**Background**

We supply warehouse systems: racks, charging docks and fleet software. Our customers move whole racks by hand or by truck. We need a low mobile robot that drives under a rack, lifts it clear and carries it away. We expect to need 400 a year.

**Goals**

- Carry 300 kg. The load's centre may lie 100 mm ahead of or behind the deck's middle, and 300 mm above the deck.
- Lift a rack at least 40 mm off the floor within 10 s.
- Keep the load up if power or any part of the lift's drive fails.
- Travel at 1 m/s, and stop from there within 0.8 m, laden, also when power is lost.
- Stand still on a 5% ramp, laden and without power.
- Turn on the spot, unladen, within 1 m. The rack may turn with the robot.
- Run 8 hours on a charge.
- Find its way without floor markings, with a view of at least 240 degrees round its front, also under a rack.

**Constraints**

- The racks have openings 400 mm high and 800 mm wide.
- Floors have steps of 5 mm and joints 30 mm wide, which the laden robot must cross.
- Our dock gives 43.2 V at 5 A through two contacts, 36 mm apart and 66 mm above the floor.
- It works in dry halls up to 40 °C, with protection to IP20.
- No gap within the robot itself may close on a finger (ISO 13854). An emergency stop must be within reach on either side.
- With the power off, one person must be able to roll the robot away and lower its load.
- One person must be able to change the battery without taking off covers that need special tools.

# The design

## What the racks and loads ask

The opening leaves 400 mm of height. I set the lowered deck at 355 and the stroke at 100, so the raised deck stands at 455 and lifts a rack by 55. The body is 560 wide, which leaves 120 a side for steering errors.

The load weighs 2,943 N, and the laden robot about 370 kg. The hard case is a load 100 mm forward, raised, under braking. It sizes wheels, lift and frame.

## Six wheels on an uneven floor

To turn on the spot, the two drive wheels stand near the middle, with two casters ahead of them and two behind. Six wheels on a rigid frame would hang the drive wheels in the air on a 5 mm hump.

A free rocker on each side, with a front caster and a drive wheel, cures that. But the body then tips about the rocker pivots, 120 mm ahead of the middle. The load lies 100 ahead. Its centre is 755 high and the pivots are 76, so full motor braking of 2 × 18/0.07 = 514 N shifts its effect by a further 514/3,660 × 679 = 95 mm. It would tip.

So I keep the rocker and add two things. The drive wheel sits on its own sprung arm, and a stop beam settles on a rubber pad on the rocker's nose after 2 degrees. Empty, the rocker shares the weight. Laden, the body stands on all four casters while the springs press the tyres down. With a centred load a tyre bears 490 N, a front caster 730 and a rear one 610.

Moving the load 100 forward shifts 2,943 × 100/562/2 = 262 N per caster. The rear ones keep 348 N. Full motor braking takes about 300 more, but some 70 come back from the tyres, which it unloads, so about 120 N is left. The front ones then carry 1.4 kN of their rated 150 kg, or 1.47 kN.

Rocker and arm swing on one 12 mm pin in PTFE-lined bushes. The rocker is welded from S355 plate, and the arm is milled from aluminium.

## Drive and brakes in 36 mm

The lift fills the body between walls at ±152 mm, and the tyres start at 188. An in-line gearmotor doesn't fit in those 36 mm, so I use hub motors in 140 mm wheels. Two at 9 N m give 18/0.07 = 257 N. Rolling drag at an assumed 2% and an acceleration of 0.3 m/s² need about 185 N.

Each hub has a spring-applied brake of 10 N m. Together they give 286 N, or 0.77 m/s² laden, and a stop from 1 m/s in 0.65 m. Going forwards, the pull on the trailing arm takes 143 × 76/135 = 80 N off each tyre, so this needs a grip of 143/410 = 0.35.

## A lift that stays up

One central screw would leave the off-centre load to the guides: 294 N m, or 74 N m on each of four 20 mm shafts. The raised deck would nod by over 2 mm at its front edge. Ball screws would run back if the belt broke.

I choose three Tr 16 x 3 screws. Their thread rises at 3.8 degrees, less than the friction angle of 5.7 at a coefficient of 0.1, so each holds by itself. Three supports also need no levelling against a fourth. With the load 100 forward the front screw takes about 3.3 kN, and about 4.4 under full braking. Its 12.5 mm core buckles at about 18 kN over the 183 mm from the bearing to the raised nut's flange.

If a nut's thread strips, nothing else holds its corner of the deck. So a steel safety nut hangs at most 1 mm below each. Two sleeves keep it from turning, and its six holes let it be set in steps of 3/6 = 0.5 mm. It is 15 thick, and 39 are free between the lowered nut and the screw heads over the bearing. Its five turns would bear 4.4 kN on 340 mm², at 13 MPa.

Load and deck need 3.1 kN. A 200 W motor gives 0.64 N m; through 12:1, the belt (0.85) and the thread (0.39) that makes 5.3 kN. At 3,000 rpm the deck rises at 12.5 mm/s. One toothed belt ties the screws together. Four hardened shafts in ball bushes take the side loads.

## Frame and moving deck

At 400 a year I weld the frame from laser-cut and folded S235: a 3 mm floor pan and 2 mm walls, placed by tabs. Painted as cut, their edges would cut hands and leads, so they are deburred before painting; some leads are also taped where they cross them. The pivot lugs are drilled and reamed in line after welding, through 18 mm openings in the walls. Carriage seats are milled in one set-up after welding too, because screws and shafts must run parallel.

The lift base is 8 mm aluminium with every seat cut in one set-up. Shims bring its six standoffs to one plane.

The deck is a 5 mm aluminium plate on two folded steel ribs. A smooth skirt hangs from it and slides through a 4 mm slot in the surround. The groove under the deck's rim closes to 28 mm, where a finger needs 25.

## Seeing from under a rack

Nothing may stand on the deck, so the lidar hangs head down in a recess in the front. Posts and the camera lead hide in a pier behind it, in its blind sector. A square corner on the recess wall would hide about 7 degrees a side; rounded at R85 it hides about one. That leaves some 268 of the lidar's 270 degrees. A depth camera watches the floor ahead, and a small lidar looks back at the dock.

## Covers

The shell is one ABS sheet, cut flat and bent hot, since its flanks and corners curve only one way. The nose curves both ways and is vacuum-formed with draft. The two stop-button dishes are moulded; their cone draws straight out.

## Power, stops and wiring

The pack is lithium iron phosphate, 38.4 V and 25 Ah, which suits the dock's 43.2 V. It holds 960 Wh.

There is one stop button on each flank, with two channels. Either channel opens one of the two main contactors, which are in series, and applies all three brakes, whatever the controller does. A key switch on the rear releases the brakes and cuts the drives.

Power leads run mostly on the right and signals on the left. The wheel leads have loops for the swing of the arms. Nothing is wired to the moving deck.

## Assembly and service

Each rocker is built on the bench with its wheels and hung in on one pin. The lift is also built on the bench and bolted in. Then come electrics, brow, nose, carriage, shell, surround and battery, and the deck last. Its skirt is centred in the slot and tightened from above.

The battery slides out behind a rear hatch with four screws and a strap with two. The hatch also gives access to the fuses. The belt is changed through a covered opening in the floor pan.

A stripped lead nut can go unnoticed, as its corner sinks by 1 mm at most. So at each service, with the deck off and the lift raised, the gap over each safety nut is checked with a feeler gauge. Where it has closed, both nuts are changed.

## Check against the brief

The model below doesn't have the changes to frame, wheel wells, stops and brake key that are named here; they hold up its release.

- **300 kg, 100 mm off centre:** rear casters and lead screws hold by the sums above. The front casters aren't shown to: 1.4 of 1.47 kN leaves little for the blow of a step. That has to be worked out, and a stronger caster chosen if it is too much. The screws' bearings and the frame are to be tested; in the frame I estimate 195 MPa at one sharp corner, against 235. Rounding must bring it under 235/1.5 = 157. Until then the frame's margin is missed; the radius has to be worked out.
- **Rack opening:** met, 355 high and 561 wide over the screen's frame.
- **Lift 40 mm in 10 s:** met, about 48 mm at the front edge, where the body settles by 7 under the load; the full stroke takes 8 s plus ramps.
- **Load stays up:** met by the thread angle if power, motor, reducer or belt fails, as long as the greased thread's friction stays above 0.07; that is to be tested on the move. Met for a stripped nut on the same condition: the safety nut catches it after 1 mm at most. The shock of that is to be tested. Not shown for a failed screw or screw bearing: what then holds that corner has to be worked out.
- **1 m/s:** not shown. It takes 136 rpm of the wheels, and the motors give 137, with no reserve for a squashed tyre or a low battery. Their speed under load is to be tested; if it falls short, they need a faster winding.
- **Stop in 0.8 m:** 0.65 m plus the brakes' closing time; to be tested.
- **5% ramp:** met, 286/3,660 = 7.8%.
- **Turn within 1 m:** met, 906 mm.
- **Steps and joints:** by its energy the robot crosses them when rolling; to be tested. Lifting the front by 5 mm takes 7 J of the 185 J in motion. From rest the front casters need about 950 N, and the motors peak at 514. Missed from rest. Halted at a step, it must back off for a run-up, to be tested. Halted in a joint it can't, and if it lifts the rack again on that spot it is back in the joint: may it set the rack down, drive out empty and leave the rack for a truck to move?
- **8 hours:** 960 Wh at 120 W gives 8.0 h with no reserve; to be tested. Any ageing takes it below 8: may it top up at the dock in the shift?
- **View of 240 degrees:** met, about 268. Finding the way by it without floor markings is to be tested.
- **Dock:** met, with contacts 36 mm apart and 66 above the floor, on leads for 5 A.
- **Fingers:** met at the deck with the covers on; the groove keeps 28 mm, where 25 are needed. Missed underneath: a swivelling caster closes to 11 mm or less on the edge of its well in the floor pan. The wells need guards, still to be designed.
- **Stops on both sides:** met in the open. Under a rack they lie 120 mm in from its sides, and the reach is to be tested. Missed beside a moving rack, as nobody should reach under it: a radio stop within reach on either side of it must act on both channels too. Its receiver and its place have to be worked out.
- **40 °C and IP20:** the heat is to be tested. IP20 is missed: behind each swing arm and beside each caster the wells are open by 30 mm or more, and no ball of 12.5 may pass. The guards must close that too. At 67 °C inside, the self-resetting fuses hold 0.6 of their rating. On the 24 V, where 1.6 A is drawn at most, one of 2.6 A would hold only 1.56, and one of 3 A wouldn't guard the stop buttons' 2 A contacts. So an electronic fuse on the power board limits the 24 V to 1.8 A within 7%, which is 1.67 to 1.93. Whether that also feeds the radio stop's receiver is to be checked.
- **Moving it without power:** rolling it away is met for a robot that is switched off, with a push of 73 N at 2% drag. The brake release needs some charge in the battery, or the charger. Lowering takes 33 turns of a hex key in the 44 mm under the laden robot; that is to be tested. With a hand under there the wheels must stay braked, so the key needs a position for the lift's brake alone. Until then lowering is missed; the key's contacts and their wiring have to be worked out.
- **Battery change:** met, with a hex key.

design.py (build123d, millimetres) builds the pieces and their assembly, and ends with product, the parts list, where each made piece names the folder of its shop programs. Its other words: bodies: what moves as one, the first standing still; joins: how the copies of a body hold; joints: a tree, each at 0 in the pose drawn; stops: copies that meet at the end of a range; couples: gears, screws, belts and cables; rolls: how it runs on the floor; springs: their two ends; order: each copy with the way it comes from, and how far; show: about six seconds of the product at work; along: threaded on before the wire is fixed; carries: the load of its use; yearly: how many are made in a year; spec: the ratings, loads, sizes and flows of such a product; drives: what moves each axis; tools: tool points with their payload; unit: two parts of one bought reducer or screw; harnesses: wires and cables with their ends, holds and runs, cut to length. Part 1 of 5:

FILE: design.py
"""Under-ride lifting robot, 300 kg. The nose points to -y; +x is the robot's left."""
from math import acos, atan2, cos, degrees, dist, pi, radians, sin, sqrt, tan

from build123d import *


SIDES = RIGHT, LEFT = -1, 1

# Outline in plan
LENGTH, WIDTH = 791.6, 560
SIDE_X, REAR_Y = WIDTH / 2, LENGTH / 2
BOW_R, BOW_ANGLE, FRONT_R = 1100, 11, 75
REAR_R = 50

# Heights of the outside
SHELL_Z, LIP_Z, NOSE_Z, BROW_Z, BAND_Z, SURROUND_Z, RIM_Z, BEVEL_Z, DECK_Z = 52, 85, 140, 200, 287, 305, 336, 344, 355

# Covers
WALL, SEAM, BOND, FORMED_BOND = 3, 0.6, 0.1, 0.2
RECESS_Y, RECESS_R = -130, 85
RECESS_END_Y = RECESS_Y + RECESS_R + WALL
LINER_X = SIDE_X - WALL - SEAM  # the liner ends behind the flanks, which lift off past it
LINER_Z, LINER_NOTCH_ANGLE, LINER_TAB, LINER_TAB_X = 133, 29, 16, 140  # frame and rockers pass under the liner; its tabs go into the soffit
PIER_BASE_X, PIER_TIP_X, PIER_TIP_Y, PIER_R = 75, 16, -272, 8
NOSE_SLOPE, NOSE_END_Y, NOSE_DRAFT, NOSE_EDGE_R, LEDGE_Z = 52, -66, 5, 4.5, 81
LIP_DRAFT = 1.5  # the formed lip leans in by this much
SCOOP_MOUTH, SCOOP_BACK, CAMERA_ROOT, CAMERA_FACE = (210, -410), (166, -330), (165, -320), (92, -368, 14)
CAMERA_Z, CAMERA_SLOT, WINDOW_Y, WINDOW_T = 116, (85, 21), -366, 4
BAND_LAP, LENS_X, LENS_FRONT_Y, LENS_REAR_Y, LIGHT_Z = 12, 144, -246, 278, 281
BAND_INSET = WALL + BOND
DECK_BEVEL, RIM_BLEND_R, MAT_INSET, MAT_T, MAT_HOLE = 10, 8, 32, 4, 16
SKIRT_X, SKIRT_FRONT_Y, SKIRT_REAR_Y = 242, -335, 366  # only the groove under the rim closes, to 28: a finger needs 25 (ISO 13854)
SKIRT_MID_Y = (SKIRT_FRONT_Y + SKIRT_REAR_Y) / 2
SKIRT_Z, SKIRT_T, SKIRT_FLANGE = 206, 1.5, 28  # fully raised, the skirt's edge is still inside the surround
NECK_GAP, NECK_H, NECK_SIDE_TABS, NECK_END_TABS = 4, 20, (-280, 0, 280), (-170, 170)  # the slot round the skirt takes no fingertip (ISO 13857)
NECK_X, NECK_FRONT_Y, NECK_REAR_Y = SKIRT_X + NECK_GAP + WALL, SKIRT_FRONT_Y - NECK_GAP - WALL, SKIRT_REAR_Y + NECK_GAP + WALL
DOOR_X, DOOR_Z, DOOR_LAP, DOOR_SCREW_Z = (-186, -52), (208, 262), 14, (220, 250)  # the fuse door in the rear skirt
SOFFIT_OPENING_X, SOFFIT_OPENING_R = 262, 70  # behind the liner, leads dip through it and pass under the skirt
STOPS = ((RIGHT, 237, 195), (LEFT, -215, 245))  # side, y, z
DISH_D, DISH_FLOOR_D, DISH_DEPTH, DISH_WALL, DISH_FLANGE, STOP_HEAD_D, STOP_TRAVEL = 57, 44, 18, 2, 3.5, 30, 4
STOP_HOLE = 22.3  # IEC 60947-5-1 mounting hole
SCREEN_Y, SCREEN_Z, BEZEL, SCREEN_GLASS = 197, 196, (192, 110), (167, 92)
BEZEL_FLANGE, BEZEL_T, SCREEN_PITCH = (216, 124), 6, (204, 90)
HATCH_X, HATCH_Z, HATCH_SCREWS = 188, 272, ((167, 112), (167, 176))  # it opens on the battery and the fuse door
PANEL = RELEASE_AT, SWITCH_AT, INLET_AT = [(-210, z) for z in (190, 155, 120)]  # x, z on the rear
PANEL_HOLE = 16.2
BLOCK_L, BLOCK_W, BLOCK_HOLE = 24, 16, 9  # fixing blocks
SHELL_POST_Y, NOSE_BLOCK_Y, TOP_BLOCK_Y = (-28, 76, 322), (-110, -222), (-150, 190)
TOP_BLOCK_X, TOP_BLOCK_ANGLE = 110, 5.5  # at the rear, and round the bow
LIDAR_Y, LIDAR_Z, LIDAR_W, LIDAR_HEAD_D, LIDAR_HEAD_H = -347, 186, 60, 51, 43
LIDAR_BASE_H = BROW_Z - LIDAR_Z
LIDAR_LEAD_Y, LIDAR_PITCH, LIDAR_THREAD, LIDAR_BRACKET_Y = -323, 46, 9, -281
CARTON, CARTON_Y = (560, 715, 590), 40

# Wheels
AXLE_Y, WHEEL_D, WHEEL_W, RIM_D, TRACK = 15, 140, 64, 120, 440
AXLE_Z = WHEEL_D / 2
CASTER_D, CASTER_W, FRONT_CASTER, REAR_CASTER = 62, 26, (205, -275), (140, 287)
TRAIL, CASTER_H, CASTER_PLATE, CASTER_PITCH, CASTER_WELL = 25, 86, 70, 52, 122

# Welded frame
PAN_T, SHEET_T, PAN_INSET = 3, 2, 4
PAN_Z = SHELL_Z - PAN_T
WALL_X, LEDGE_X, WALL_TOP, LEDGE_Y = 150, 202, 200, (-105, 362)
LEDGE_UNDER = WALL_TOP - SHEET_T
BULKHEAD_Y = (-124, 213)
SHELF_X, SHELF_Y = 185, (BULKHEAD_Y[1] + SHEET_T, 384)
SHELF_Z = CASTER_H + PAN_T
BEAM_X, BEAM_Y, BEAM_H, BEAM_R = 212, (-245, -215), 20, 3  # box tube 30 x 20 x 2
BEAM_W = BEAM_Y[1] - BEAM_Y[0]
DRILL_ROOM, DRILL_NOTCH = 18, 7  # in wall and bulkhead, for the drill and reamer that go through the pivot lugs
TAB, TAB_PLAY, WALL_TAB_Y, BULKHEAD_TAB_X = 30, 0.4, (-170, 170), 100
GUSSET, GUSSET_Y, BRACE_Z, BRACE_TONGUE = (46, 84), 108, 112, 3
BELT_OPENING, BELT_COVER_T, BELT_COVER_LAP = ((17, -115, 12), (138, 92, 20), (138, 118, 20), (34, 201, 12)), 1.5, 16
BELT_COVER_SCREW_HALF = ((42, -89), (106, 20), (100, 160))

# Running gear. On each side a rocker carries the front caster and the sprung arm of the drive wheel. Empty, it floats and shares the
# weight between them. Under a load the springs give and the stop beam settles on the rocker's nose, so that the body stands on all four casters:
# with 300 kg a tyre bears 490 N, a front caster 730 N and a rear caster 610 N
ARM_X, ARM_W, ARM_T, ARM_L, ARM_HUB_W, ARM_HUB_R = 175, 20, 25, 135, 48, 13
SWING, ROCK, SETTLE = 5, 5, 2  # the arm rises against its springs; the rocker's nose drops, and rises to the stop beam
PIVOT_Y, PIVOT_Z = AXLE_Y - ARM_L, 76
PIN_D, BUSH_D, BUSH_FLANGE_D, BUSH_FLANGE, ARM_BUSH_L, ROCKER_BUSH_L = 12, 14, 20, 1, 12, 6  # wrapped bushes to ISO 3547
BUSH_PRESS, PIN_PLAY, SIDE_PLAY = 0.04, 0.03, 0.1
PIN_SHANK_D = PIN_D - PIN_PLAY  # f7, as ISO 3547 asks: pressed in, the bushes close to 11.99
SHIM = (18, 12.1, 1)  # DIN 988: outside, bore, thickness; 0.2 to 1.8 is picked to suit the weldment
CHEEK_T, LUG_T, LUG_W, CASTER_PAD_T, CASTER_PAD_TAB_Y = 5, 6, 44, 6, -185
ARM_HUB_X = ARM_X - ARM_W / 2
CHEEK_X = (ARM_HUB_X - BUSH_FLANGE - CHEEK_T, ARM_HUB_X + ARM_HUB_W + BUSH_FLANGE + SHIM[2])  # inner faces
LUG_X = (CHEEK_X[0] - BUSH_FLANGE - LUG_T, CHEEK_X[1] + CHEEK_T + BUSH_FLANGE + SHIM[2])
KEEPER_X = LUG_X[1] + LUG_T
KEEPER, KEEPER_PITCH, KEEPER_BITE, PIN_END = (36, 14, 3), 20, 2, 7  # axle holder after DIN 15058
AXLE_D, AXLE_FLATS, CAP_T, CAP_PITCH, CLAMP_GAP = 16, 13, 8, 30, 0.3
ARM_Z = AXLE_Z - AXLE_FLATS / 2 + CLAMP_GAP
ARM_TOP = ARM_Z + ARM_T
GUIDE_SLOT, SPRING_REACH = (13, 9), (ARM_L - 36, ARM_L + 36)  # reach: from the pivot
SPRING_D, SPRING_WIRE, SPRING_COILS, SPRING_FREE, SPRING_TOP = 20, 2.8, 12, 88, 165
SEAT_TOP, SEAT_Y = SPRING_TOP + CHEEK_T, (-36, 92)
GUIDE_BOLT_D, GUIDE_BOLT_L, GUIDE_BOLT_SHOULDER, GUIDE_BOLT_THREAD = 12, 113, 56, 20
BUMP_D, BUMP_H, REAR_BUMP_REACH = 20, 10, 200
REST_PAD, REST_REACH = (40, 26, 12), 110
BEAM_Z = round(PIVOT_Z + (REST_REACH + REST_PAD[1] / 2) * sin(radians(SETTLE)) + (CASTER_H + CASTER_PAD_T + REST_PAD[2] - PIVOT_Z) * cos(radians(SETTLE)), 1)
BUMP_POST_L = round(SPRING_TOP - PIVOT_Z - (ARM_L + BUMP_D / 2) * sin(radians(SWING)) - (ARM_TOP + BUMP_H - PIVOT_Z) * cos(radians(SWING)), 1)
TOMMY_D, TOMMY_Z = 3, -40  # a pin through it holds the guide while its screw is tightened

# Lift
STROKE, LEAD, REDUCTION = 100, 3, 12  # Tr 16 x 3 rises at 3.8 degrees and locks itself: the load stays up without the belt
BASE_X, BASE_Y, BASE_Z, BASE_T = 146, (-118, 207), 94, 8
BASE_TOP = BASE_Z + BASE_T
STANDOFF_D, SPIGOT_D, STANDOFF_HALF = 20, 11, ((60, -102), (130, 46), (75, 193))
STANDOFF_WEB, STANDOFF_WEB_TURNS, SPIGOT_PLAY, SPIGOT_FLOAT = (10, 24), (0, 90, 180), 0.5, 2
STANDOFF_H = BASE_Z - SHELL_Z - SHIM[2]  # shims bring the six shoulders to one plane
LEAD_SCREWS = ((0, -85), (108, 100), (-108, 100))
GUIDE_HALF = ((110, -85), (110, 172))
MOTOR_AT, IDLER_AT = (0, 168), (52, 127.4)
MOTOR_W, MOTOR_PILOT, MOTOR_PCD, REDUCER_L, MOTOR_L, OUTPUT_D = 60, 50, 70, 92, 122, 14  # 60 mm servo flange
SCREW_D, JOURNAL_D, SEAT_D, SCREW_TOP = 16, 12, 10, 324
HAND_HEX, HAND_HEX_L, HAND_HOLE = 6, 7, 9  # with the brakes released, 2 N m on a hex key from below winds the load down; its hole takes no finger
BEARING_D, BEARING_W, SHOULDER_D = 28, 8, 24  # 7001
HOUSING_D, HOUSING_H, HOUSING_PILOT, HOUSING_PCD, PILOT_H, COVER_T = 54, 20, 32, 42, 4, 3
HOUSING_TOP = BASE_TOP + HOUSING_H
SLEEVE_L = 13
LOCKNUT_TOP = HOUSING_TOP - 2 * BEARING_W - SLEEVE_L
BELT_PITCH, BELT_W, BELT_Z, PULLEY_TEETH, CORD_DEPTH, BELT_BACK = 5, 15, 66, 30, 0.57, 1.2  # HTD 5M
PITCH_R = PULLEY_TEETH * BELT_PITCH / 2 / pi
PULLEY_W, PULLEY_HUB_D, PULLEY_HUB_H, KEY_L = 20, 30, 8, 16
IDLER_D, IDLER_W, IDLER_BEARING, IDLER_LIP, IDLER_SLOT = 40, 19, (10, 22, 6), 19, 19  # 6900
IDLER_BORE = IDLER_BEARING[1] - 0.015  # press fit on the turning rings
STUD_FLATS = 18
JACK_BLOCK, JACK_Y, JACK_Z, JACK_PITCH, JACK_L = (32, 12, 16), 155, 85, 20, 35  # a screw in this block pushes each idler along its slot
SHAFT_D, SHAFT_SINK, SOCKET_D, SOCKET_H, SOCKET_FLANGE, BUFFER_T, COLLAR_T = 20, 3, 30, 32, 8, 3, 5
BALL_BUSH_D, BALL_BUSH_L, BALL_BUSH_PCD, BALL_BUSH_FLANGE = 32, 80, 43, 8  # LMK20L
NUT_D, NUT_L, NUT_FLANGE_D, NUT_FLANGE_T, NUT_FLATS, NUT_PCD = 28, 36, 48, 10, 40, 38  # flange to DIN 69051 form B
NUT_RING_T = 8
CARRIAGE_X, CARRIAGE_Y, CARRIAGE_Z, CARRIAGE_T = 149, (-124, 207), 204, 6
CARRIAGE_TOP = CARRIAGE_Z + CARRIAGE_T
FACING, BUSH_SEAT_D, NUT_SEAT_D = 1, 55, 50  # the lift's seats are milled this deep after welding
BUSH_HOLE_D, BUSH_ROUGH_D = 33, 27  # the bushes' holes are cut small, and milled with their seats
BUSH_SEAT_Z, NUT_SEAT_Z = CARRIAGE_TOP - FACING, CARRIAGE_Z + FACING
SAFETY_NUT_T, SAFETY_GAP, SAFETY_HOLE = 15, 1, 7.5
SAFETY_Z = NUT_SEAT_Z - NUT_L - SAFETY_GAP - SAFETY_NUT_T
SAFETY_SLEEVE = (7, 5.5, NUT_SEAT_Z - NUT_FLANGE_T - NUT_RING_T - SAFETY_Z)  # outside, bore, length
COLLAR_Z = BUSH_SEAT_Z + BALL_BUSH_FLANGE + STROKE + BUFFER_T
SHAFT_TOP = COLLAR_Z + SHAFT_SINK
RIB_T, RIB_X, RIB_FLANGE_X, RIB_Y, RIB_WING_Z, RIB_TAB_Y, WEB_Y, WEB_H = 3, 143, 176, (-302, 334), 285, (-20, 60), (-120, -52, 70), 110
FLAG_Y, FLAG_Z, FLAG_X, FLAG_T, SENSOR_GAP, SENSOR_PLATE_X = 170, 226, 157, 5, 1.5, 168
DECK_T, DECK_INSET = 5, 14
DECK_UNDER = DECK_Z - MAT_T - DECK_T
DECK_SCREW_HALF = tuple((162, y) for y in (-290, -85, 120, 322))
SKIRT_SCREW_Y, SKIRT_SCREW_X, SKIRT_SCREW_IN = (-300, 0, 300), 100, 20
SKIRT_HOLE, SKIRT_WASHER, SKIRT_MAT_HOLE = 10, (16, 4.3, 2.5), 23  # the skirt shifts 3 each way under the deck, and is set central in the surround

# Battery and electronics
BATTERY, BATTERY_POCKET, BATTERY_PAD = (284, 164, 100), (56, 56, 55), (50, 50, 7)  # the strap presses the pack 2 into the foam pad
BATTERY_GRIP, BATTERY_GRIP_Z, BATTERY_HANDLE = (88, 56, 14), 134, (12, 4, 7)  # recess; the handle's height, thickness and stand
RAIL_X, RAIL_Y, RAIL, RAIL_T, RAIL_PITCH = 135, 298, (26, 150, 20), 6, 126
RAIL_GAP, BATTERY_PLAY = 3, 1.5  # from a rail to the welded wall, and to the pack
RAIL_EDGE, RAIL_GUIDE, RAIL_LEAD = WALL_X - RAIL_GAP - RAIL_X, BATTERY[0] / 2 + BATTERY_PLAY - RAIL_X, (1.5, 15)  # from its screws
BATTERY_Z = SHELF_Z + RAIL_T
BATTERY_PLUG, BATTERY_DATA_PLUG = (-127, 348), (-127, 372)
STRAP_X, STRAP_SCREW_X, STRAP_T, STRAP_LIP_X, STRAP_SLIDE = 100, 77, 3, 56, 2  # its slots let it slide this far up and down
STRAP_PAD, STRAP_PAD_AT, STRAP_SQUEEZE = (26, 12, 4), (71, 373), 1
STRAP_PAD_Z = BATTERY_Z + BATTERY[2] - STRAP_SQUEEZE
DOCK_Z, DOCK_BLOCK, DOCK_SCREW_X, CONTACT_X, CONTACT_D, CONTACT_HOLE = 66, (100, 24, 10), 41, 18, 18, 5.2
TRAY_X, TRAY_Y, TRAY_FENCE, TRAY_SCREW_HALF = 200, (218, 362), (132, 46), ((168, 227), (168, 353))
TRAY_Z, TRAY_TAB_X, TRAY_NOTCH = WALL_TOP + SHEET_T, 52, (-146, -112, 340)
DRIVER, DRIVER_PITCH, DRIVER_FOOT = (118, 75, 33), 108, 4
DRIVER_SOCKETS = {"motor": (-37, 15.5, 15.8), "encoder": (-17, 5, 18.3), "resistor": (0, 9, 8.4), "can": (16, 6.2, 10.3), "dc": (36, 15.5, 10.7)}  # place, length, width
WHEEL_DRIVER_AT, LIFT_DRIVER_AT = (282, 143), (30, 286)
RESISTOR, RESISTOR_AT, RESISTOR_SCREWS = (50, 29, 16), (160, 160), ((-20, -10.7), (20, 10.7))
BOARD_T, BOARD_LIFT, BOARD_EDGE = 1.6, 6, 5
POWER_BOARD, POWER_BOARD_AT, CONTROL_BOARD, CONTROL_BOARD_AT = (180, 110), (-104, 287), (100, 100), (124, 286)
# Sockets on the two boards: reference, place from the board's middle, turn
POWER_SOCKETS = {"battery": ("J1", (-23, 35), 0), "right drive": ("J2", (-83, -1), 270), "lift drive": ("J3", (83, 21), 90), "left drive": ("J4", (83, 36), 90), "dock": ("J5", (-70, 48), 0),
                 "panel": ("J6", (-83, 33), 90), "computer": ("J7", (-70, -49), 0), "right stop": ("J8", (-83, -27), 90), "right can": ("J9", (-83, -13.5), 90), "link": ("J10", (50, -49), 0),
                 "rear lidar": ("J11", (60, 36), 180), "battery data": ("J12", (-33, 49), 180), "release": ("J13", (-83, 13.5), 90), "right brake": ("J14", (-83, -40), 90)}
CONTROL_SOCKETS = {"link": ("J1", (-18, -43), 0), "serial": ("J2", (27, -43), 0), "upper sensor": ("J3", (43, -25), 90), "lower sensor": ("J4", (43, -14.5), 90), "left stop": ("J5", (43, -2), 90),
                   "left can": ("J6", (43, 11.5), 90), "lights": ("J7", (43, 24), 90), "lift can": ("J8", (-43, 16), 90), "left brake": ("J9", (43, -36), 90), "lift brake": ("J10", (-43, -3), 90)}
CAN_NETS = ("CAN_H", "CAN_L", "GND")
SENSE_NETS = ("SENSE_BATTERY", "SENSE_MID", "SENSE_BUS", "SENSE_DOCK", "SENSE_INLET")
BRAKE_NETS = ("WHEEL_BRAKES", "RELEASE", "STOP_A1", "STOP_A2")
LINK_NETS = (*BRAKE_NETS, "+12V", "GND", "LIGHTS", "GND", "STOP_B1", "STOP_B2", *CAN_NETS, "PLUGGED", "ENABLE_A", "ENABLE_B", "ENABLE_PRECHARGE", *SENSE_NETS)
REAR_LIDAR_NETS = ("+12V", *CAN_NETS)
STOP_NETS = {RIGHT: ("+24V", "STOP_A1", "+24V", "STOP_B1"), LEFT: ("STOP_A1", "STOP_A2", "STOP_B1", "STOP_B2")}
PANEL_NETS = ("SWITCH_IN", "SWITCHED", "INLET", "GND", "PLUGGED")
RELEASE_NETS = ("RELEASE", "FUSED24V", "+24V", "KEYED", "KEY_IN")
SERIAL_NETS = ("TX", "RX", "GND")
BROW_X, BROW_Y, BROW_FLANGE = 200, (LIDAR_Y + LIDAR_W / 2, -132), 16
BROW_TOP = BROW_Z + WALL + SHEET_T
POSTS, POST_D, POST_SPIGOT_D = ((0, -205), (-42, -146), (42, -146)), 14, 10
PIER_HOLE_AT, PIER_HOLE_D = (0, -243), 26
COMPUTER, COMPUTER_AT, COMPUTER_PITCH = (96, 130, 38), (-140, -232), (60, 144)
USB_C = (8.4, 2.6)  # mouth of a USB-C socket
COMPUTER_PORTS = {"ethernet": (-50, 11.9, 7), "aux": (-32, 7.8, 6.2), "camera": (-10, 12.5, 5.1), "audio": (12, 6.3, 5), "screen": (30, *USB_C), "serial": (50, 10.3, 6.2)}  # place, width, height: RJ45, JST and USB sockets
SPEAKER_AT, SPEAKER_PITCH = (110, -255), 42
AERIAL_AT = (-260, -155)  # on the soffit, outside the metal skirt
REAR_LIDAR, REAR_LIDAR_PITCH, REAR_LEAD_X = (50, 24, 20), 60, -44  # it looks through the hatch, at the dock and at what stands in the way
REAR_LIDAR_Y = REAR_Y - REAR_LIDAR[1] / 2
CAMERA, CAMERA_BACK_Y, CAMERA_PITCH, CAMERA_FOOT_Y = (90, 25, 25), -334, 45, -350

# Standard parts
CLEAR = {3: 3.4, 4: 4.5, 5: 5.5, 6: 6.6, 8: 9}
PITCH = {3: 0.5, 4: 0.7, 5: 0.8, 6: 1, 8: 1.25}
TAP_DEPTH = {"standoff": 18, "arm": 16, "spring guide": 11, "bump post": 14, "stud foot": 11, "stud head": 13, "shaft": 18, "post": 16}
CAP_HEAD = {3: (5.5, 2.5), 4: (7, 3), 5: (8.5, 4), 6: (10, 5), 8: (13, 6)}  # ISO 4762: head, key
BUTTON_HEAD = {3: (5.7, 1.65, 2), 4: (7.6, 2.2, 2.5), 5: (9.5, 2.75, 3), 6: (10.5, 3.3, 4), 8: (14, 4.4, 5)}  # ISO 7380: head, height, key
WASHER = {6: (12, 6.4, 1.6), 8: (21, 8.4, 4)}  # ISO 7089 and DIN 7349: outside, bore, thickness
SUNK_HEAD = 2.24  # ISO 10642: head over thread
CLINCH = {3: (4.2, 6.3, 1.5), 4: (5.4, 7.9, 2), 6: (8.7, 11, 4)}  # hole, body, height


# ---------------------------------------------------------------- sketch helpers
ON_BASE = (Align.CENTER, Align.CENTER, Align.MIN)
UNDER_BASE = (Align.CENTER, Align.CENTER, Align.MAX)


def both(points):
    """Each point on the right and on the left."""
    return [(s * p[0], *p[1:]) for s in SIDES for p in points]


def symmetric(half):
    """A whole outline from its half at +x."""
    return [*half, *[(-p[0], *p[1:]) for p in reversed(half) if p[0]]]


def grid(dx, dy, centre=(0, 0)):
    return [(centre[0] + i * dx / 2, centre[1] + j * dy / 2) for i in SIDES for j in SIDES]


def bolt_circle(d, count=4, start=45, centre=(0, 0)):
    return [(centre[0] + d / 2 * cos(radians(start + 360 * k / count)), centre[1] + d / 2 * sin(radians(start + 360 * k / count))) for k in range(count)]


def outline(corners):
    """A face through corners (x, y) or (x, y, radius)."""
    runs = []
    for before, here, after in zip([corners[-1], *corners[:-1]], corners, [*corners[1:], corners[0]]):
        p, r = Vector(here[:2]), here[2] if len(here) > 2 else 0
        a, b = (Vector(before[:2]) - p).normalized(), (Vector(after[:2]) - p).normalized()
        half = radians(a.get_angle(b)) / 2
        runs.append([p + a * (r / tan(half)), p + (a + b).normalized() * (r / sin(half) - r), p + b * (r / tan(half))] if r else [p])
    edges = []
    for run, following in zip(runs, [*runs[1:], runs[0]]):
        if len(run) == 3:
            edges.append(Edge.make_three_point_arc(*run))
        if (following[0] - run[-1]).length > 1e-6:
            edges.append(Edge.make_line(run[-1], following[0]))
    face = Face(Wire(edges))
    return face if face.normal_at().Z > 0 else -face


def oblong(x0, x1, y0, y1, r=0):
    return outline([(x0, y0, r), (x1, y0, r), (x1, y1, r), (x0, y1, r)])


def shifted(corners, by, closed=True):
    """The corners moved to the left of their run, with radii that stay concentric."""
    points, moved = [Vector(c[:2]) for c in corners], []
    for k, (p, c) in enumerate(zip(points, corners)):
        a, b = (p - points[k - 1]).normalized(), (points[(k + 1) % len(points)] - p).normalized()
        if not closed:
            a, b = (b if k == 0 else a), (a if k == len(points) - 1 else b)
        q = p + Vector(-a.Y - b.Y, a.X + b.X) * (by / (1 + a.dot(b)))
        r = c[2] if len(c) > 2 else 0
        moved.append((q.X, q.Y, r and r - (by if a.cross(b).Z > 0 else -by)))
    return moved


def strip(path, thickness):
    """The section of a bent sheet that lies to the left of the path."""
    return outline([*path, *reversed(shifted(path, thickness, closed=False))])


def plan_corners(inset=0, rear_r=REAR_R):
    apex = -REAR_Y - BOW_R * (1 / cos(radians(BOW_ANGLE)) - 1)
    return shifted(symmetric([(0, apex, BOW_R), (SIDE_X, apex + SIDE_X * tan(radians(BOW_ANGLE)), FRONT_R), (SIDE_X, REAR_Y, rear_r)]), inset)


def plan(inset=0):
    """The robot's outline from above."""
    return outline(plan_corners(inset))


def recess_path(end_y):
    """The wall of the lidar recess and its pier, from the right flank to the left."""
    half = [(PIER_TIP_X, PIER_TIP_Y, PIER_R), (PIER_BASE_X, RECESS_Y, 3 * PIER_R), (LINER_X, RECESS_Y, RECESS_R), (LINER_X, end_y)]
    return [*[(-p[0], *p[1:]) for p in reversed(half)], *half]


def behind_recess(inset, end=LENGTH):
    """All that lies behind the recess wall."""
    path = shifted(recess_path(RECESS_END_Y + 10), inset, closed=False)
    return outline([*path, (path[-1][0] - 20, end), (path[0][0] + 20, end)])


def at_x(x):
    """Sketch in (y, z); extrudes toward +x."""
    return Plane.YZ.offset(x)


def at_y(y):
    """Sketch in (x, z); extrudes toward -y."""
    return Plane.XZ.offset(-y)


def at_z(z):
    return Plane.XY.offset(z)


def holes(plane, points, d, depth=LENGTH):
    """Round holes in the part being built, that deep on both sides of the plane."""
    extrude([plane * Pos(*p) * Face(Wire.make_circle(d / 2)) for p in points], depth, both=True, mode=Mode.SUBTRACT)


def tapped(plane, points, size, depth):
    """Blind tapped holes; the core hole goes three pitches deeper."""
    holes(plane, points, size, depth)
    holes(plane, points, round(size - PITCH[size] + 0.01, 1), depth + 3 * PITCH[size])


def tabs(places, z, depth):
    """Corners of locating tabs along a lower edge."""
    return [corner for p in places for corner in ((p - TAB / 2, z), (p - TAB / 2, z - depth, 1), (p + TAB / 2, z - depth, 1), (p + TAB / 2, z))]


def turned(profile):
    """A face of (radius, z) corners, to be revolved about z."""
    return Plane.XZ * outline(profile)


STANDOFFS, GUIDES, DECK_SCREWS, TRAY_SCREWS = both(STANDOFF_HALF), both(GUIDE_HALF), both(DECK_SCREW_HALF), both(TRAY_SCREW_HALF)
CASTERS, IDLERS, BELT_COVER_SCREWS = both([FRONT_CASTER]) + both([REAR_CASTER]), both([IDLER_AT]), both(BELT_COVER_SCREW_HALF)
SHELL_SCREWS = both([(SIDE_X - WALL - BLOCK_HOLE, y) for y in SHELL_POST_Y])
NOSE_SCREWS = both([(SIDE_X - WALL - FORMED_BOND - BLOCK_HOLE, y) for y in NOSE_BLOCK_Y])
TOP_INSET = BAND_INSET + WALL + BLOCK_HOLE
BOW_SCREW = bolt_circle(2 * (BOW_R - TOP_INSET - BOND), 1, TOP_BLOCK_ANGLE - 90, (0, BOW_R - REAR_Y))[0]
TOP_SCREWS = both([BOW_SCREW, *[(SIDE_X - TOP_INSET, y) for y in TOP_BLOCK_Y], (TOP_BLOCK_X, REAR_Y - TOP_INSET)])
TOP_BLOCK_TURNS = [s * turn - 90 for s in SIDES for turn in (TOP_BLOCK_ANGLE, 90, 90, 180)]
SKIRT_PANEL_SCREWS = [*([(s * (SKIRT_X - SKIRT_SCREW_IN), SKIRT_MID_Y + y) for y in SKIRT_SCREW_Y] for s in SIDES),
                      *(both([(SKIRT_SCREW_X, y)]) for y in (SKIRT_FRONT_Y + SKIRT_SCREW_IN, SKIRT_REAR_Y - SKIRT_SCREW_IN))]
SKIRT_SCREWS = sum(SKIRT_PANEL_SCREWS, [])
DOOR_SCREWS = [(x, z) for x in (DOOR_X[0] + DOOR_LAP / 2, DOOR_X[1] - DOOR_LAP / 2) for z in DOOR_SCREW_Z]
LIDAR_SCREWS, LIDAR_BRACKET_SCREWS = grid(LIDAR_PITCH, LIDAR_PITCH, (0, LIDAR_Y)), grid(40, 18, (0, (BROW_Y[0] + LIDAR_BRACKET_Y) / 2))
SENSOR_FOOT_SCREWS = [(SENSOR_PLATE_X + 16, FLAG_Y + s * 14) for s in SIDES]
CAMERA_FOOT_SCREWS = both([(CAMERA_PITCH / 2, CAMERA_FOOT_Y)])
DRIVER_SCREWS = [(s * DRIVER_PITCH / 2, 0) for s in SIDES]
RAIL_SCREWS = grid(2 * RAIL_X, RAIL_PITCH, (0, RAIL_Y))
REAR_LIDAR_EARS = both([(REAR_LIDAR_PITCH / 2, -6)])
REAR_LIDAR_SCREWS = [(x, REAR_LIDAR_Y + y) for x, y in REAR_LIDAR_EARS]
LINER_TABS = [(0, PIER_TIP_Y + WALL / 2), *both([(LINER_TAB_X, RECESS_Y + WALL / 2)])]
KEEPER_SCREWS = [(PIVOT_Y + s * KEEPER_PITCH / 2, PIVOT_Z - PIN_D / 2 + KEEPER_BITE - KEEPER[1] / 2) for s in SIDES]  # y, z


def caster_screws(casters):
    return [p for at in casters for p in grid(CASTER_PITCH, CASTER_PITCH, at)]


def board_screws(size, at=(0, 0)):
    """At the corners; the power board has two more, in the middle of its long edges."""
    return grid(size[0] - 2 * BOARD_EDGE, size[1] - 2 * BOARD_EDGE, at) + grid(0, size[1] - 2 * BOARD_EDGE, at)[:2 * (size == POWER_BOARD)]


BOARD_SCREWS = board_screws(POWER_BOARD, POWER_BOARD_AT) + board_screws(CONTROL_BOARD, CONTROL_BOARD_AT)


# ---------------------------------------------------------------- covers
def nose_body(inset, bottom=SHELL_Z):
    """The nose as a solid: its outside at inset 0, its inside at inset WALL."""
    lip, slope = atan2(LIP_DRAFT, LIP_Z - SHELL_Z), atan2(NOSE_SLOPE - LIP_DRAFT, NOSE_Z - LIP_Z)
    crease, top, ledge = LIP_Z - inset * sin((lip + slope) / 2) / cos((slope - lip) / 2), NOSE_Z - inset, LEDGE_Z - inset
    rows = [(z, inset + (z - SHELL_Z) * tan(lip)) for z in (bottom, crease)] + [(top, NOSE_SLOPE + inset * tan((pi / 2 - slope) / 2))]
    lean = (top - ledge) * tan(radians(NOSE_DRAFT))
    scoop, camera = symmetric([SCOOP_MOUTH, SCOOP_BACK]), symmetric([CAMERA_FACE, CAMERA_ROOT, (CAMERA_ROOT[0], CAMERA_ROOT[1] + 20)])
    with BuildPart() as body:
        loft([at_z(z) * outline(plan_corners(step, FRONT_R)) for z, step in rows], ruled=True)
        loft([at_z(ledge) * outline(shifted(scoop, -inset)), at_z(2 * top - ledge) * outline(shifted(scoop, -inset - 2 * lean))], ruled=True, mode=Mode.SUBTRACT)
        loft([at_z(ledge) * outline(shifted(camera, inset)), at_z(top) * outline(shifted(camera, inset + lean))], ruled=True)
        crown = body.edges().filter_by_position(Axis.Z, top - 0.01, top + 0.01)
        sill = body.edges().filter_by_position(Axis.Z, ledge - 0.01, ledge + 0.01).sort_by(Axis.Y)[:1]
        cheeks = body.edges().filter_by_position(Axis.Z, ledge + 0.01, top - 5).filter_by(lambda e: SCOOP_BACK[0] < abs(e.center().X) < SCOOP_MOUTH[0] - 10 and e.center().Y < SCOOP_BACK[1] - 10)
        fillet(crown + sill + cheeks, NOSE_EDGE_R - inset)
    return body.part


def make_nose():
    outside, inside = nose_body(0), nose_body(WALL, SHELL_Z - 1)
    with BuildPart() as nose:
        add(outside)
        add(inside, mode=Mode.SUBTRACT)
        split(bisect_by=at_y(NOSE_END_Y))
        extrude(behind_recess(-SEAM), BROW_Z, mode=Mode.SUBTRACT)
        with BuildSketch(at_y(CAMERA_BACK_Y)), Locations((0, CAMERA_Z)):
            SlotOverall(*CAMERA_SLOT)
        extrude(amount=50, mode=Mode.SUBTRACT)
    return nose.part


def make_camera_window():
    with BuildPart() as window:
        with BuildSketch():
            SlotOverall(CAMERA_SLOT[0] - 2 * FORMED_BOND, CAMERA_SLOT[1] - 2 * FORMED_BOND)
        extrude(amount=WINDOW_T)
    return window.part


def make_shell():
    """Brow, flanks and rear in one sheet, bent hot over a form; its ends meet over the hatch. With the deck off, it lifts away."""
    corners = plan_corners()
    mouth = [(-LENGTH, 0), (NOSE_END_Y + SEAM, 0), (NOSE_END_Y + SEAM, LIP_Z), (RECESS_END_Y, LIP_Z), (RECESS_END_Y, BROW_Z), (-LENGTH, BROW_Z)]
    with BuildPart() as shell:
        extrude(at_z(SHELL_Z) * strip([(-SEAM, REAR_Y), *corners[3:], *corners[:3], (SEAM, REAR_Y)], WALL), BAND_Z - SHELL_Z)
        extrude(at_x(0) * outline(mouth), WIDTH, both=True, mode=Mode.SUBTRACT)
        extrude(at_y(REAR_Y) * oblong(-HATCH_X, HATCH_X, 0, HATCH_Z, 6), WALL, mode=Mode.SUBTRACT)
        holes(at_y(REAR_Y), PANEL, PANEL_HOLE, WALL)
        for side, y, z in STOPS:
            holes(at_x(side * SIDE_X), [(y, z)], DISH_D + 2 * DISH_WALL + 4 * BOND, WALL)
        with BuildSketch(at_x(SIDE_X)), Locations((SCREEN_Y, SCREEN_Z)):
            RectangleRounded(BEZEL[0] + SEAM, BEZEL[1] + SEAM, 6)
        extrude(amount=-WALL, mode=Mode.SUBTRACT)
    return shell.part


def make_recess_liner():
    centre = (LINER_X - RECESS_R, RECESS_Y + RECESS_R)
    notch = symmetric([bolt_circle(LENGTH, 1, LINER_NOTCH_ANGLE - 90, centre)[0], centre])
    with BuildPart() as liner:
        extrude(at_z(LIP_Z) * strip(recess_path(RECESS_END_Y + 2), WALL), BROW_Z - LIP_Z)
        extrude(outline(notch), LINER_Z, mode=Mode.SUBTRACT)
        with BuildSketch(at_z(BROW_Z)), Locations(*LINER_TABS):
            Rectangle(LINER_TAB, WALL)
        extrude(amount=WALL - 0.5)
    return liner.part


LIDAR_BRACKET = symmetric([(LIDAR_W / 2, LIDAR_Y - LIDAR_W / 2, 2), (LIDAR_W / 2, LIDAR_BRACKET_Y, 2)])


def make_soffit():
    """The roof of the lidar recess."""
    with BuildPart() as soffit:
        extrude(plan(WALL + SEAM), WALL)
        split(bisect_by=at_y(RECESS_END_Y + 2))
        extrude(oblong(-SOFFIT_OPENING_X, SOFFIT_OPENING_X, RECESS_Y + 5, REAR_Y, SOFFIT_OPENING_R), WALL, mode=Mode.SUBTRACT)
        with BuildSketch():
            add(outline(shifted(LIDAR_BRACKET, -1)))
            for x, y in LINER_TABS:
                add(oblong(x - (LINER_TAB + TAB_PLAY) / 2, x + (LINER_TAB + TAB_PLAY) / 2, y - WALL / 2 - BOND, 0 if x else y + WALL / 2 + BOND))
        extrude(amount=WALL, mode=Mode.SUBTRACT)
        holes(Plane.XY, POSTS, POST_SPIGOT_D + 1)
        holes(Plane.XY, [PIER_HOLE_AT], PIER_HOLE_D + 6)
        holes(Plane.XY, [SPEAKER_AT, *bolt_circle(16, 6, 0, SPEAKER_AT), *bolt_circle(32, 12, 0, SPEAKER_AT)], 4)  # speaker grille
        holes(Plane.XY, grid(*COMPUTER_PITCH, COMPUTER_AT) + grid(SPEAKER_PITCH, SPEAKER_PITCH, SPEAKER_AT), 10)  # room for clinch nuts
    return soffit.part


def band_piece(x0, x1, y0, y1, inset=BAND_INSET, z0=BAND_Z - BAND_LAP, z1=SURROUND_Z):
    """A length of the light band, which is cemented inside the shell's upper edge."""
    with BuildPart() as band:
        extrude(at_z(z0) * plan(inset), z1 - z0)
        extrude(at_z(z0) * plan(inset + WALL), z1 - z0, mode=Mode.SUBTRACT)
        lean = lambda x, y: x * (1 - (y + REAR_Y) / BOW_R) if y0 < -REAR_Y and abs(x) < SIDE_X else x  # square to the bow
        extrude(at_z(z0) * outline([(lean(x, y), y) for x, y in ((x0, y0), (x1, y0), (x1, y1), (x0, y1))]), z1 - z0, mode=Mode.INTERSECT)
    return band.part


def make_front_lens():
    return band_piece(LENS_X, WIDTH, -REAR_Y - 1, LENS_FRONT_Y)


def make_rear_lens():
    return band_piece(LENS_X, WIDTH, LENS_REAR_Y, REAR_Y)


def make_front_band():
    return band_piece(SEAM - LENS_X, LENS_X - SEAM, -REAR_Y - 1, LENS_FRONT_Y)


def make_rear_band():
    return band_piece(SEAM - LENS_X, LENS_X - SEAM, LENS_REAR_Y, REAR_Y, z0=HATCH_Z - 6)  # the hatch shuts against it


def make_side_band():
    length = band_piece(LENS_X, WIDTH, LENS_FRONT_Y + SEAM, LENS_REAR_Y - SEAM)
    with BuildPart() as band:
        add(length)
        holes(at_x(SIDE_X), [STOPS[1][1:]], DISH_D + 14)  # clears the stop dish
    return band.part


def make_surround():
    with BuildPart() as surround:
        with BuildSketch():
            add(plan())
            add(oblong(WALL - NECK_X, NECK_X - WALL, NECK_FRONT_Y + WALL, NECK_REAR_Y - WALL), mode=Mode.SUBTRACT)
            with Locations(*[(0, SKIRT_MID_Y + y) for y in NECK_SIDE_TABS]):
                Rectangle(2 * (NECK_X + BOND), TAB + TAB_PLAY, mode=Mode.SUBTRACT)
            with Locations(*[(x, SKIRT_MID_Y) for x in NECK_END_TABS]):
                Rectangle(TAB + TAB_PLAY, NECK_REAR_Y - NECK_FRONT_Y + 2 * BOND, mode=Mode.SUBTRACT)
        extrude(amount=-WALL)
        with Locations(*TOP_SCREWS):
            CounterSinkHole(CLEAR[4] / 2, 4 * SUNK_HEAD / 2, counter_sink_angle=90)
    return surround.part


def neck_strip(length, places):
    """A side of the neck, which hangs under the surround and stiffens it. Its face lies on x = 0."""
    foot = SURROUND_Z - NECK_H
    with BuildPart() as neck:
        extrude(at_x(-WALL) * outline([(-length / 2, SURROUND_Z), *tabs(places, SURROUND_Z, -WALL), (length / 2, SURROUND_Z), (length / 2, foot), (-length / 2, foot)]), WALL)
    return neck.part


def make_neck_side():
    return neck_strip(NECK_REAR_Y - NECK_FRONT_Y, NECK_SIDE_TABS)


def make_neck_end():
    return neck_strip(2 * (NECK_X - WALL), NECK_END_TABS)


def make_hatch():
    with BuildPart() as hatch:
        with BuildSketch(at_y(REAR_Y)):
            add(outline(symmetric([(DOCK_BLOCK[0] / 2 + 1, DOCK_Z + DOCK_BLOCK[1] / 2 + 1, 3), (DOCK_BLOCK[0] / 2 + 1, SHELL_Z), (HATCH_X - SEAM, SHELL_Z), (HATCH_X - SEAM, HATCH_Z - SEAM, 6)])))
            with Locations((0, 160)), GridLocations(16, 0, 15, 1):
                SlotOverall(44, 5, rotation=90, mode=Mode.SUBTRACT)
            with Locations((0, TRAY_Z + BOARD_LIFT + REAR_LIDAR[2] / 2)):
                RectangleRounded(REAR_LIDAR[0] + 3, REAR_LIDAR[2] + 3, 3, mode=Mode.SUBTRACT)
        extrude(amount=WALL)
        holes(at_y(REAR_Y), both(HATCH_SCREWS), CLEAR[5])
    return hatch.part


def make_fixing_block(lean=0):
    """Cemented to a cover by its +x face; a brass insert goes in at z = 0."""
    with BuildPart() as block:
        extrude(at_y(0) * outline([(BLOCK_HOLE - BLOCK_W, 0), (BLOCK_HOLE, 0), (BLOCK_HOLE - lean * BLOCK_W, BLOCK_W), (BLOCK_HOLE - BLOCK_W, BLOCK_W)]), BLOCK_L / 2, both=True)
        holes(Plane.XY, [(0, 0)], 5)
    return block.part


def make_nose_block():
    return make_fixing_block(LIP_DRAFT / (LIP_Z - SHELL_Z))


SHELL_POST_L = BAND_Z - BAND_LAP - SHELL_Z


def make_shell_post():
    """A rib on the flank: it is screwed to the floor pan, and the light band stands on its top."""
    with BuildPart() as post:
        extrude(oblong(BLOCK_HOLE - BLOCK_W, BLOCK_HOLE, -BLOCK_W / 2, BLOCK_W / 2), SHELL_POST_L)
        holes(Plane.XY, [(0, 0)], 5, BLOCK_W)
    return post.part


def make_stop_dish():
    mouth, floor, rim = DISH_D / 2, DISH_FLOOR_D / 2, DISH_D / 2 + DISH_WALL
    with BuildPart() as dish:
        revolve(turned([(STOP_HOLE / 2, -DISH_DEPTH), (floor, -DISH_DEPTH, 2), (mouth, 0), (rim - 0.1, 0), (rim, -WALL), (rim + DISH_FLANGE, -WALL), (rim + DISH_FLANGE, -WALL - DISH_WALL),
                        (mouth + 0.5, -WALL - DISH_WALL, 1), (floor + 1.5, -DISH_DEPTH - DISH_WALL, 4), (STOP_HOLE / 2, -DISH_DEPTH - DISH_WALL)]), Axis.Z)
    return dish.part


def make_screen_bezel():
    with BuildPart() as bezel:
        with BuildSketch():
            RectangleRounded(*BEZEL_FLANGE, 6)
        extrude(amount=-BEZEL_T)
        with BuildSketch():
            RectangleRounded(*BEZEL, 6)
        extrude(amount=WALL + 1)
        with BuildSketch():
            RectangleRounded(SCREEN_GLASS[0] + SEAM, SCREEN_GLASS[1] + SEAM, 3.5)
        extrude(amount=BEZEL_T, both=True, mode=Mode.SUBTRACT)
        holes(Plane.XY, grid(*SCREEN_PITCH), 4)
    return bezel.part


# ---------------------------------------------------------------- deck
def rim_body(inset, bottom=RIM_Z):
    """The deck's edge as a solid: its outside at inset 0, its inside at inset WALL."""
    top = DECK_Z - MAT_T + WALL
    edge, bevel = atan2(LIP_DRAFT / 3, BEVEL_Z - RIM_Z), atan2(DECK_BEVEL - LIP_DRAFT / 3, top - BEVEL_Z)
    crease = BEVEL_Z - inset * sin((edge + bevel) / 2) / cos((bevel - edge) / 2)
    rows = [(z, inset + (z - RIM_Z) * tan(edge)) for z in (bottom, crease)] + [(top - inset, DECK_BEVEL + inset * tan((pi / 2 - bevel) / 2))]
    with BuildPart() as body:
        loft([at_z(z) * plan(step) for z, step in rows], ruled=True)
        fillet([e for z, _ in rows[1:] for e in body.edges().filter_by_position(Axis.Z, z - 0.01, z + 0.01)], RIM_BLEND_R - inset)
    return body.part


def make_deck_rim():
    outside, inside = rim_body(0), rim_body(WALL, RIM_Z - 1)
    with BuildPart() as rim:
        add(outside)
        add(inside, mode=Mode.SUBTRACT)
        extrude(plan(MAT_INSET - SEAM), DECK_Z, mode=Mode.SUBTRACT)
    return rim.part


def make_deck_plate():
    with BuildPart() as plate:
        extrude(plan(DECK_INSET), DECK_T)
        with Locations(at_z(DECK_T)), Locations(*DECK_SCREWS):
            CounterSinkHole(CLEAR[6] / 2, 6 * SUNK_HEAD / 2, counter_sink_angle=90)
        holes(Plane.XY, SKIRT_SCREWS, SKIRT_HOLE)
    return plate.part


def make_deck_mat():
    with BuildPart() as mat:
        extrude(plan(MAT_INSET), MAT_T)
        holes(Plane.XY, DECK_SCREWS, MAT_HOLE)
        holes(Plane.XY, SKIRT_SCREWS, SKIRT_MAT_HOLE)
    return mat.part

def skirt_panel(length, screws, doorway=False):
    """It rises with the deck through the surround: one smooth face, with no ledge for a finger. That face lies on x = 0."""
    with BuildPart() as panel:
        extrude(at_y(0) * strip([(0, SKIRT_Z), (0, DECK_UNDER, 2 * SKIRT_T), (-SKIRT_FLANGE, DECK_UNDER)], SKIRT_T), length / 2, both=True)
        for end in SIDES:
            extrude(outline([(-2 * SKIRT_T, end * length / 2), (-2 * SKIRT_T, end * (length / 2 - 4)), (-SKIRT_FLANGE, end * (length / 2 - SKIRT_FLANGE - 1)), (-SKIRT_FLANGE, end * length / 2)]), DECK_Z, mode=Mode.SUBTRACT)
            extrude(at_z(DECK_UNDER) * oblong(-2 * SKIRT_T, 0, end * length / 2, end * (length / 2 - 4)), -3 * SKIRT_T, mode=Mode.SUBTRACT)
        holes(Plane.XY, [(-SKIRT_SCREW_IN, y) for y in screws], CLINCH[4][0])
        if doorway:  # with a step over the rear lidar's lead
            step = REAR_LEAD_X + 10
            corners = [(DOOR_X[0], 0), (DOOR_X[0], DOOR_Z[1], 3), (DOOR_X[1], DOOR_Z[1], 3), (DOOR_X[1], DOOR_Z[0]), (step, DOOR_Z[0], 1), (step, 0)]
            extrude(at_x(0) * outline([(-x, *rest) for x, *rest in corners]), -SKIRT_T, mode=Mode.SUBTRACT)
    return panel.part


def make_side_skirt():
    return skirt_panel(SKIRT_REAR_Y - SKIRT_FRONT_Y, SKIRT_SCREW_Y)


def make_front_skirt():
    return skirt_panel(2 * (SKIRT_X - SKIRT_T), (-SKIRT_SCREW_X, SKIRT_SCREW_X))


def make_rear_skirt():
    return skirt_panel(2 * (SKIRT_X - SKIRT_T), (-SKIRT_SCREW_X, SKIRT_SCREW_X), doorway=True)


def make_door_frame():
    """Lies behind the doorway in the rear skirt, and holds the fuse door flush."""
    (x0, x1), (z0, z1) = DOOR_X, DOOR_Z
    with BuildPart() as frame:
        with BuildSketch(at_y(SKIRT_REAR_Y - SKIRT_T)):
            add(oblong(x0 - DOOR_LAP, x1 + DOOR_LAP, z0, z1 + DOOR_LAP, 3))
            add(oblong(x0 + DOOR_LAP, x1 - DOOR_LAP, 0, z1 - 2, 3), mode=Mode.SUBTRACT)
        extrude(amount=SKIRT_T)
        holes(at_y(SKIRT_REAR_Y), DOOR_SCREWS, CLINCH[4][0])
    return frame.part


def make_fuse_door():
    """With the deck down it comes out through the hatch; all the fuses stand in one row behind it."""
    with BuildPart() as door:
        extrude(at_y(SKIRT_REAR_Y) * oblong(DOOR_X[0] + SEAM, DOOR_X[1] - SEAM, DOOR_Z[0], DOOR_Z[1] - SEAM, 3), SKIRT_T)
        holes(at_y(SKIRT_REAR_Y), DOOR_SCREWS, CLEAR[4])
    return door.part


def make_carton():
    with BuildPart() as carton:
        Box(*CARTON, align=ON_BASE)
        with Locations((0, 0, 6)):
            Box(*(size - 12 for size in CARTON), align=ON_BASE, mode=Mode.SUBTRACT)
    return carton.part


# ---------------------------------------------------------------- welded frame
def make_floor_pan():
    tyre, outer, inner = (AXLE_Y - WHEEL_D / 2 - 7, AXLE_Y + WHEEL_D / 2 + 7), (TRACK + WHEEL_W) / 2 + 4, CHEEK_X[0] - BUSH_FLANGE
    front, tail = FRONT_CASTER[1], SEAT_Y[1] + 4
    # each rocker goes in from below with its wheels
    well = [(inner, front), (LUG_X[1], front), (LUG_X[1], tyre[0], 3), (outer, tyre[0], 8), (outer, tail, 8), (inner, tail, 8),
            (inner, AXLE_Y + 30), (inner - 4, AXLE_Y + 24, 3), (inner - 4, AXLE_Y - 14, 3), (inner, AXLE_Y - 20)]
    with BuildPart() as pan:
        with BuildSketch(at_z(PAN_Z)):
            add(plan(PAN_INSET))
            for side in SIDES:
                add(outline([(side * x, *rest) for x, *rest in well]), mode=Mode.SUBTRACT)
            add(outline(symmetric(BELT_OPENING)), mode=Mode.SUBTRACT)
            with Locations(*CASTERS):
                Circle(CASTER_WELL / 2, mode=Mode.SUBTRACT)
            with Locations(*both([(WALL_X + SHEET_T / 2, y) for y in WALL_TAB_Y])):
                Rectangle(SHEET_T + 1, TAB + TAB_PLAY, mode=Mode.SUBTRACT)
            with Locations(*both([(BULKHEAD_TAB_X, y + SHEET_T / 2) for y in BULKHEAD_Y])):
                Rectangle(TAB + TAB_PLAY, SHEET_T + 1, mode=Mode.SUBTRACT)
            with Locations(*both([(231, WHEEL_DRIVER_AT[0] - 40)])), GridLocations(0, 14, 1, 8):  # air for the drivers
                SlotOverall(44, 6, mode=Mode.SUBTRACT)
        extrude(amount=PAN_T)
        holes(Plane.XY, STANDOFFS, SPIGOT_D + TAB_PLAY)
        holes(Plane.XY, [*POSTS, *SHELL_SCREWS, *NOSE_SCREWS], CLEAR[5])
        holes(Plane.XY, CAMERA_FOOT_SCREWS, CLEAR[4])
        holes(Plane.XY, BELT_COVER_SCREWS, CLINCH[4][0])
    return pan.part


def make_belt_cover():
    """Shuts the opening through which the belt is changed."""
    with BuildPart() as cover:
        extrude(outline(shifted(symmetric(BELT_OPENING), -BELT_COVER_LAP)), BELT_COVER_T)
        holes(Plane.XY, BELT_COVER_SCREWS, CLEAR[4])
        holes(Plane.XY, LEAD_SCREWS, HAND_HOLE)
    return cover.part


def side_wall(side):
    outer, hatch = WALL_X + SHEET_T, REAR_Y - WALL
    under, fold = WALL_TOP - 3 * SHEET_T, hatch - 3 * SHEET_T
    profile = [(BEAM_Y[0], SHELL_Z), *tabs(WALL_TAB_Y, SHELL_Z, PAN_T - 0.5), (SHELF_Y[0], SHELL_Z), (SHELF_Y[0], SHELF_Z), (fold, SHELF_Z), (fold, under), (BULKHEAD_Y[0], under),
               (BULKHEAD_Y[0], LINER_Z - 3, 6), (BULKHEAD_Y[0] - 30, LINER_Z - 3), (BEAM_Y[1] + 2, BEAM_Z), (BEAM_Y[0], BEAM_Z)]
    with BuildPart() as wall:
        extrude(at_x(WALL_X) * outline(profile), SHEET_T)
        extrude(at_y(LEDGE_Y[1]) * strip([(LEDGE_X, WALL_TOP), (WALL_X, WALL_TOP, 2 * SHEET_T), (WALL_X, under)], SHEET_T), LEDGE_Y[1] - LEDGE_Y[0])
        extrude(at_z(SHELF_Z + 10) * strip([(WALL_X, fold), (WALL_X, hatch, 2 * SHEET_T), (HATCH_X - 2, hatch)], -SHEET_T), 90)
        holes(at_y(hatch), HATCH_SCREWS, CLINCH[4][0], SHEET_T)
        holes(at_x(outer), [(WHEEL_DRIVER_AT[0] + y, WHEEL_DRIVER_AT[1]) for y, _ in DRIVER_SCREWS], CLINCH[4][0], SHEET_T)
        holes(at_x(outer), [(RESISTOR_AT[0] + y, RESISTOR_AT[1] + side * z) for y, z in RESISTOR_SCREWS], CLINCH[3][0], SHEET_T)
        holes(at_x(outer), [(PIVOT_Y, PIVOT_Z)], DRILL_ROOM, SHEET_T)
        holes(at_z(WALL_TOP), [*TRAY_SCREW_HALF, *(SENSOR_FOOT_SCREWS if side == LEFT else [])], CLINCH[4][0], SHEET_T)
        if side == RIGHT:
            mirror(about=Plane.YZ, mode=Mode.REPLACE)
    return wall.part


def make_left_wall():
    return side_wall(LEFT)


def make_right_wall():
    return side_wall(RIGHT)


def make_bulkhead():
    top = WALL_TOP - 3 * SHEET_T
    with BuildPart() as bulkhead:
        with BuildSketch(at_y(SHEET_T)):
            add(outline([(-WALL_X, SHELL_Z), *tabs((-BULKHEAD_TAB_X, BULKHEAD_TAB_X), SHELL_Z, PAN_T - 0.5), (WALL_X, SHELL_Z), (WALL_X, top), (-WALL_X, top)]))
            with Locations(*both([(85, 142)])):
                RectangleRounded(76, 56, 15, mode=Mode.SUBTRACT)
            with Locations(*both([(WALL_X, PIVOT_Z)])):
                RectangleRounded(2 * DRILL_NOTCH, DRILL_ROOM, 3, mode=Mode.SUBTRACT)
        extrude(amount=SHEET_T)
    return bulkhead.part


def make_stop_beam():
    """A tube across the walls' noses; through it the laden body rests on the rockers, over the front casters."""
    with BuildPart() as beam:
        with BuildSketch(at_x(0)), Locations((sum(BEAM_Y) / 2, BEAM_Z + BEAM_H / 2)):
            RectangleRounded(BEAM_W, BEAM_H, BEAM_R)
            RectangleRounded(BEAM_W - 2 * SHEET_T, BEAM_H - 2 * SHEET_T, BEAM_R - SHEET_T, mode=Mode.SUBTRACT)
        extrude(amount=BEAM_X, both=True)
    return beam.part


def make_caster_shelf():
    with BuildPart() as shelf:
        extrude(at_x(0) * strip([(SHELF_Y[1], SHELL_Z), (SHELF_Y[1], SHELF_Z, 2 * PAN_T), (SHELF_Y[0], SHELF_Z)], PAN_T), SHELF_X, both=True)
        holes(Plane.XY, caster_screws(CASTERS[2:]), CLINCH[6][0])
        holes(Plane.XY, RAIL_SCREWS, 4)
        holes(at_y(SHELF_Y[1]), both([(DOCK_SCREW_X, DOCK_Z), (STRAP_SCREW_X, DOCK_Z)]), CLINCH[4][0], PAN_T)
        with BuildSketch(at_y(SHELF_Y[1])), Locations((0, DOCK_Z)):
            SlotOverall(2 * CONTACT_X + 20, 18)
        extrude(amount=PAN_T, mode=Mode.SUBTRACT)
    return shelf.part


def make_pivot_lug():
    front, back = PIVOT_Y - LUG_W / 2, PIVOT_Y + LUG_W / 2
    with BuildPart() as lug:
        extrude(at_x(0) * outline([(front, SHELL_Z), (back, SHELL_Z), (back, PIVOT_Z, 20), (back - 12, BRACE_Z, 2), (front + 10, BRACE_Z, 2), (front, PIVOT_Z, 20)]), LUG_T)
        holes(at_x(0), [(PIVOT_Y, PIVOT_Z)], PIN_D)
        holes(at_x(0), KEEPER_SCREWS, 4)
    return lug.part


def make_pivot_brace():
    """Bridges the rocker and leads the lugs' load into wall and bulkhead; its tongue spaces the lugs."""
    inner, outer, top, tongue = LUG_X[0] + LUG_T, LUG_X[1], WALL_TOP - 3 * SHEET_T, BRACE_Z - BRACE_TONGUE
    with BuildPart() as brace:
        extrude(at_y(0) * outline([(LUG_X[0], BRACE_Z), (inner, BRACE_Z), (inner, tongue), (outer, tongue), (outer, BRACE_Z), (KEEPER_X, BRACE_Z), (KEEPER_X, LINER_Z - 6, 4),
                                   (outer - 12, LINER_Z - 3, 10), (inner + 4, top, 4), (LUG_X[0], top)]), LUG_T / 2, both=True)
    return brace.part


def make_ledge_gusset():
    """Backs the ledge where the rocker's tail stops under it."""
    w, h = GUSSET
    with BuildPart() as gusset:
        extrude(at_y(0) * outline([(0, -5), (0, -h), (5, -h), (10, -58, 10), (w, -5), (w, 0), (5, 0)]), LUG_T / 2, both=True)
    return gusset.part


def make_standoff_web():
    """Leads a standoff's load into the wall or bulkhead beside it."""
    with BuildPart() as web:
        extrude(at_y(0) * oblong(STANDOFF_D / 2, STANDOFF_D / 2 + STANDOFF_WEB[0], 0, STANDOFF_WEB[1], 1), PAN_T / 2, both=True)
    return web.part


def make_lift_standoff():
    r, spigot, h = STANDOFF_D / 2, SPIGOT_D / 2, STANDOFF_H
    with BuildPart() as standoff:
        revolve(turned([(0, -2.5), (spigot - 0.5, -2.5), (spigot, -2), (spigot, 0), (r, 0), (r, h), (spigot, h), (spigot, h + PILOT_H - 0.5),
                        (spigot - 0.5, h + PILOT_H), (0, h + PILOT_H)]), Axis.Z)
        tapped(at_z(h + PILOT_H), [(0, 0)], 8, TAP_DEPTH["standoff"])
    return standoff.part
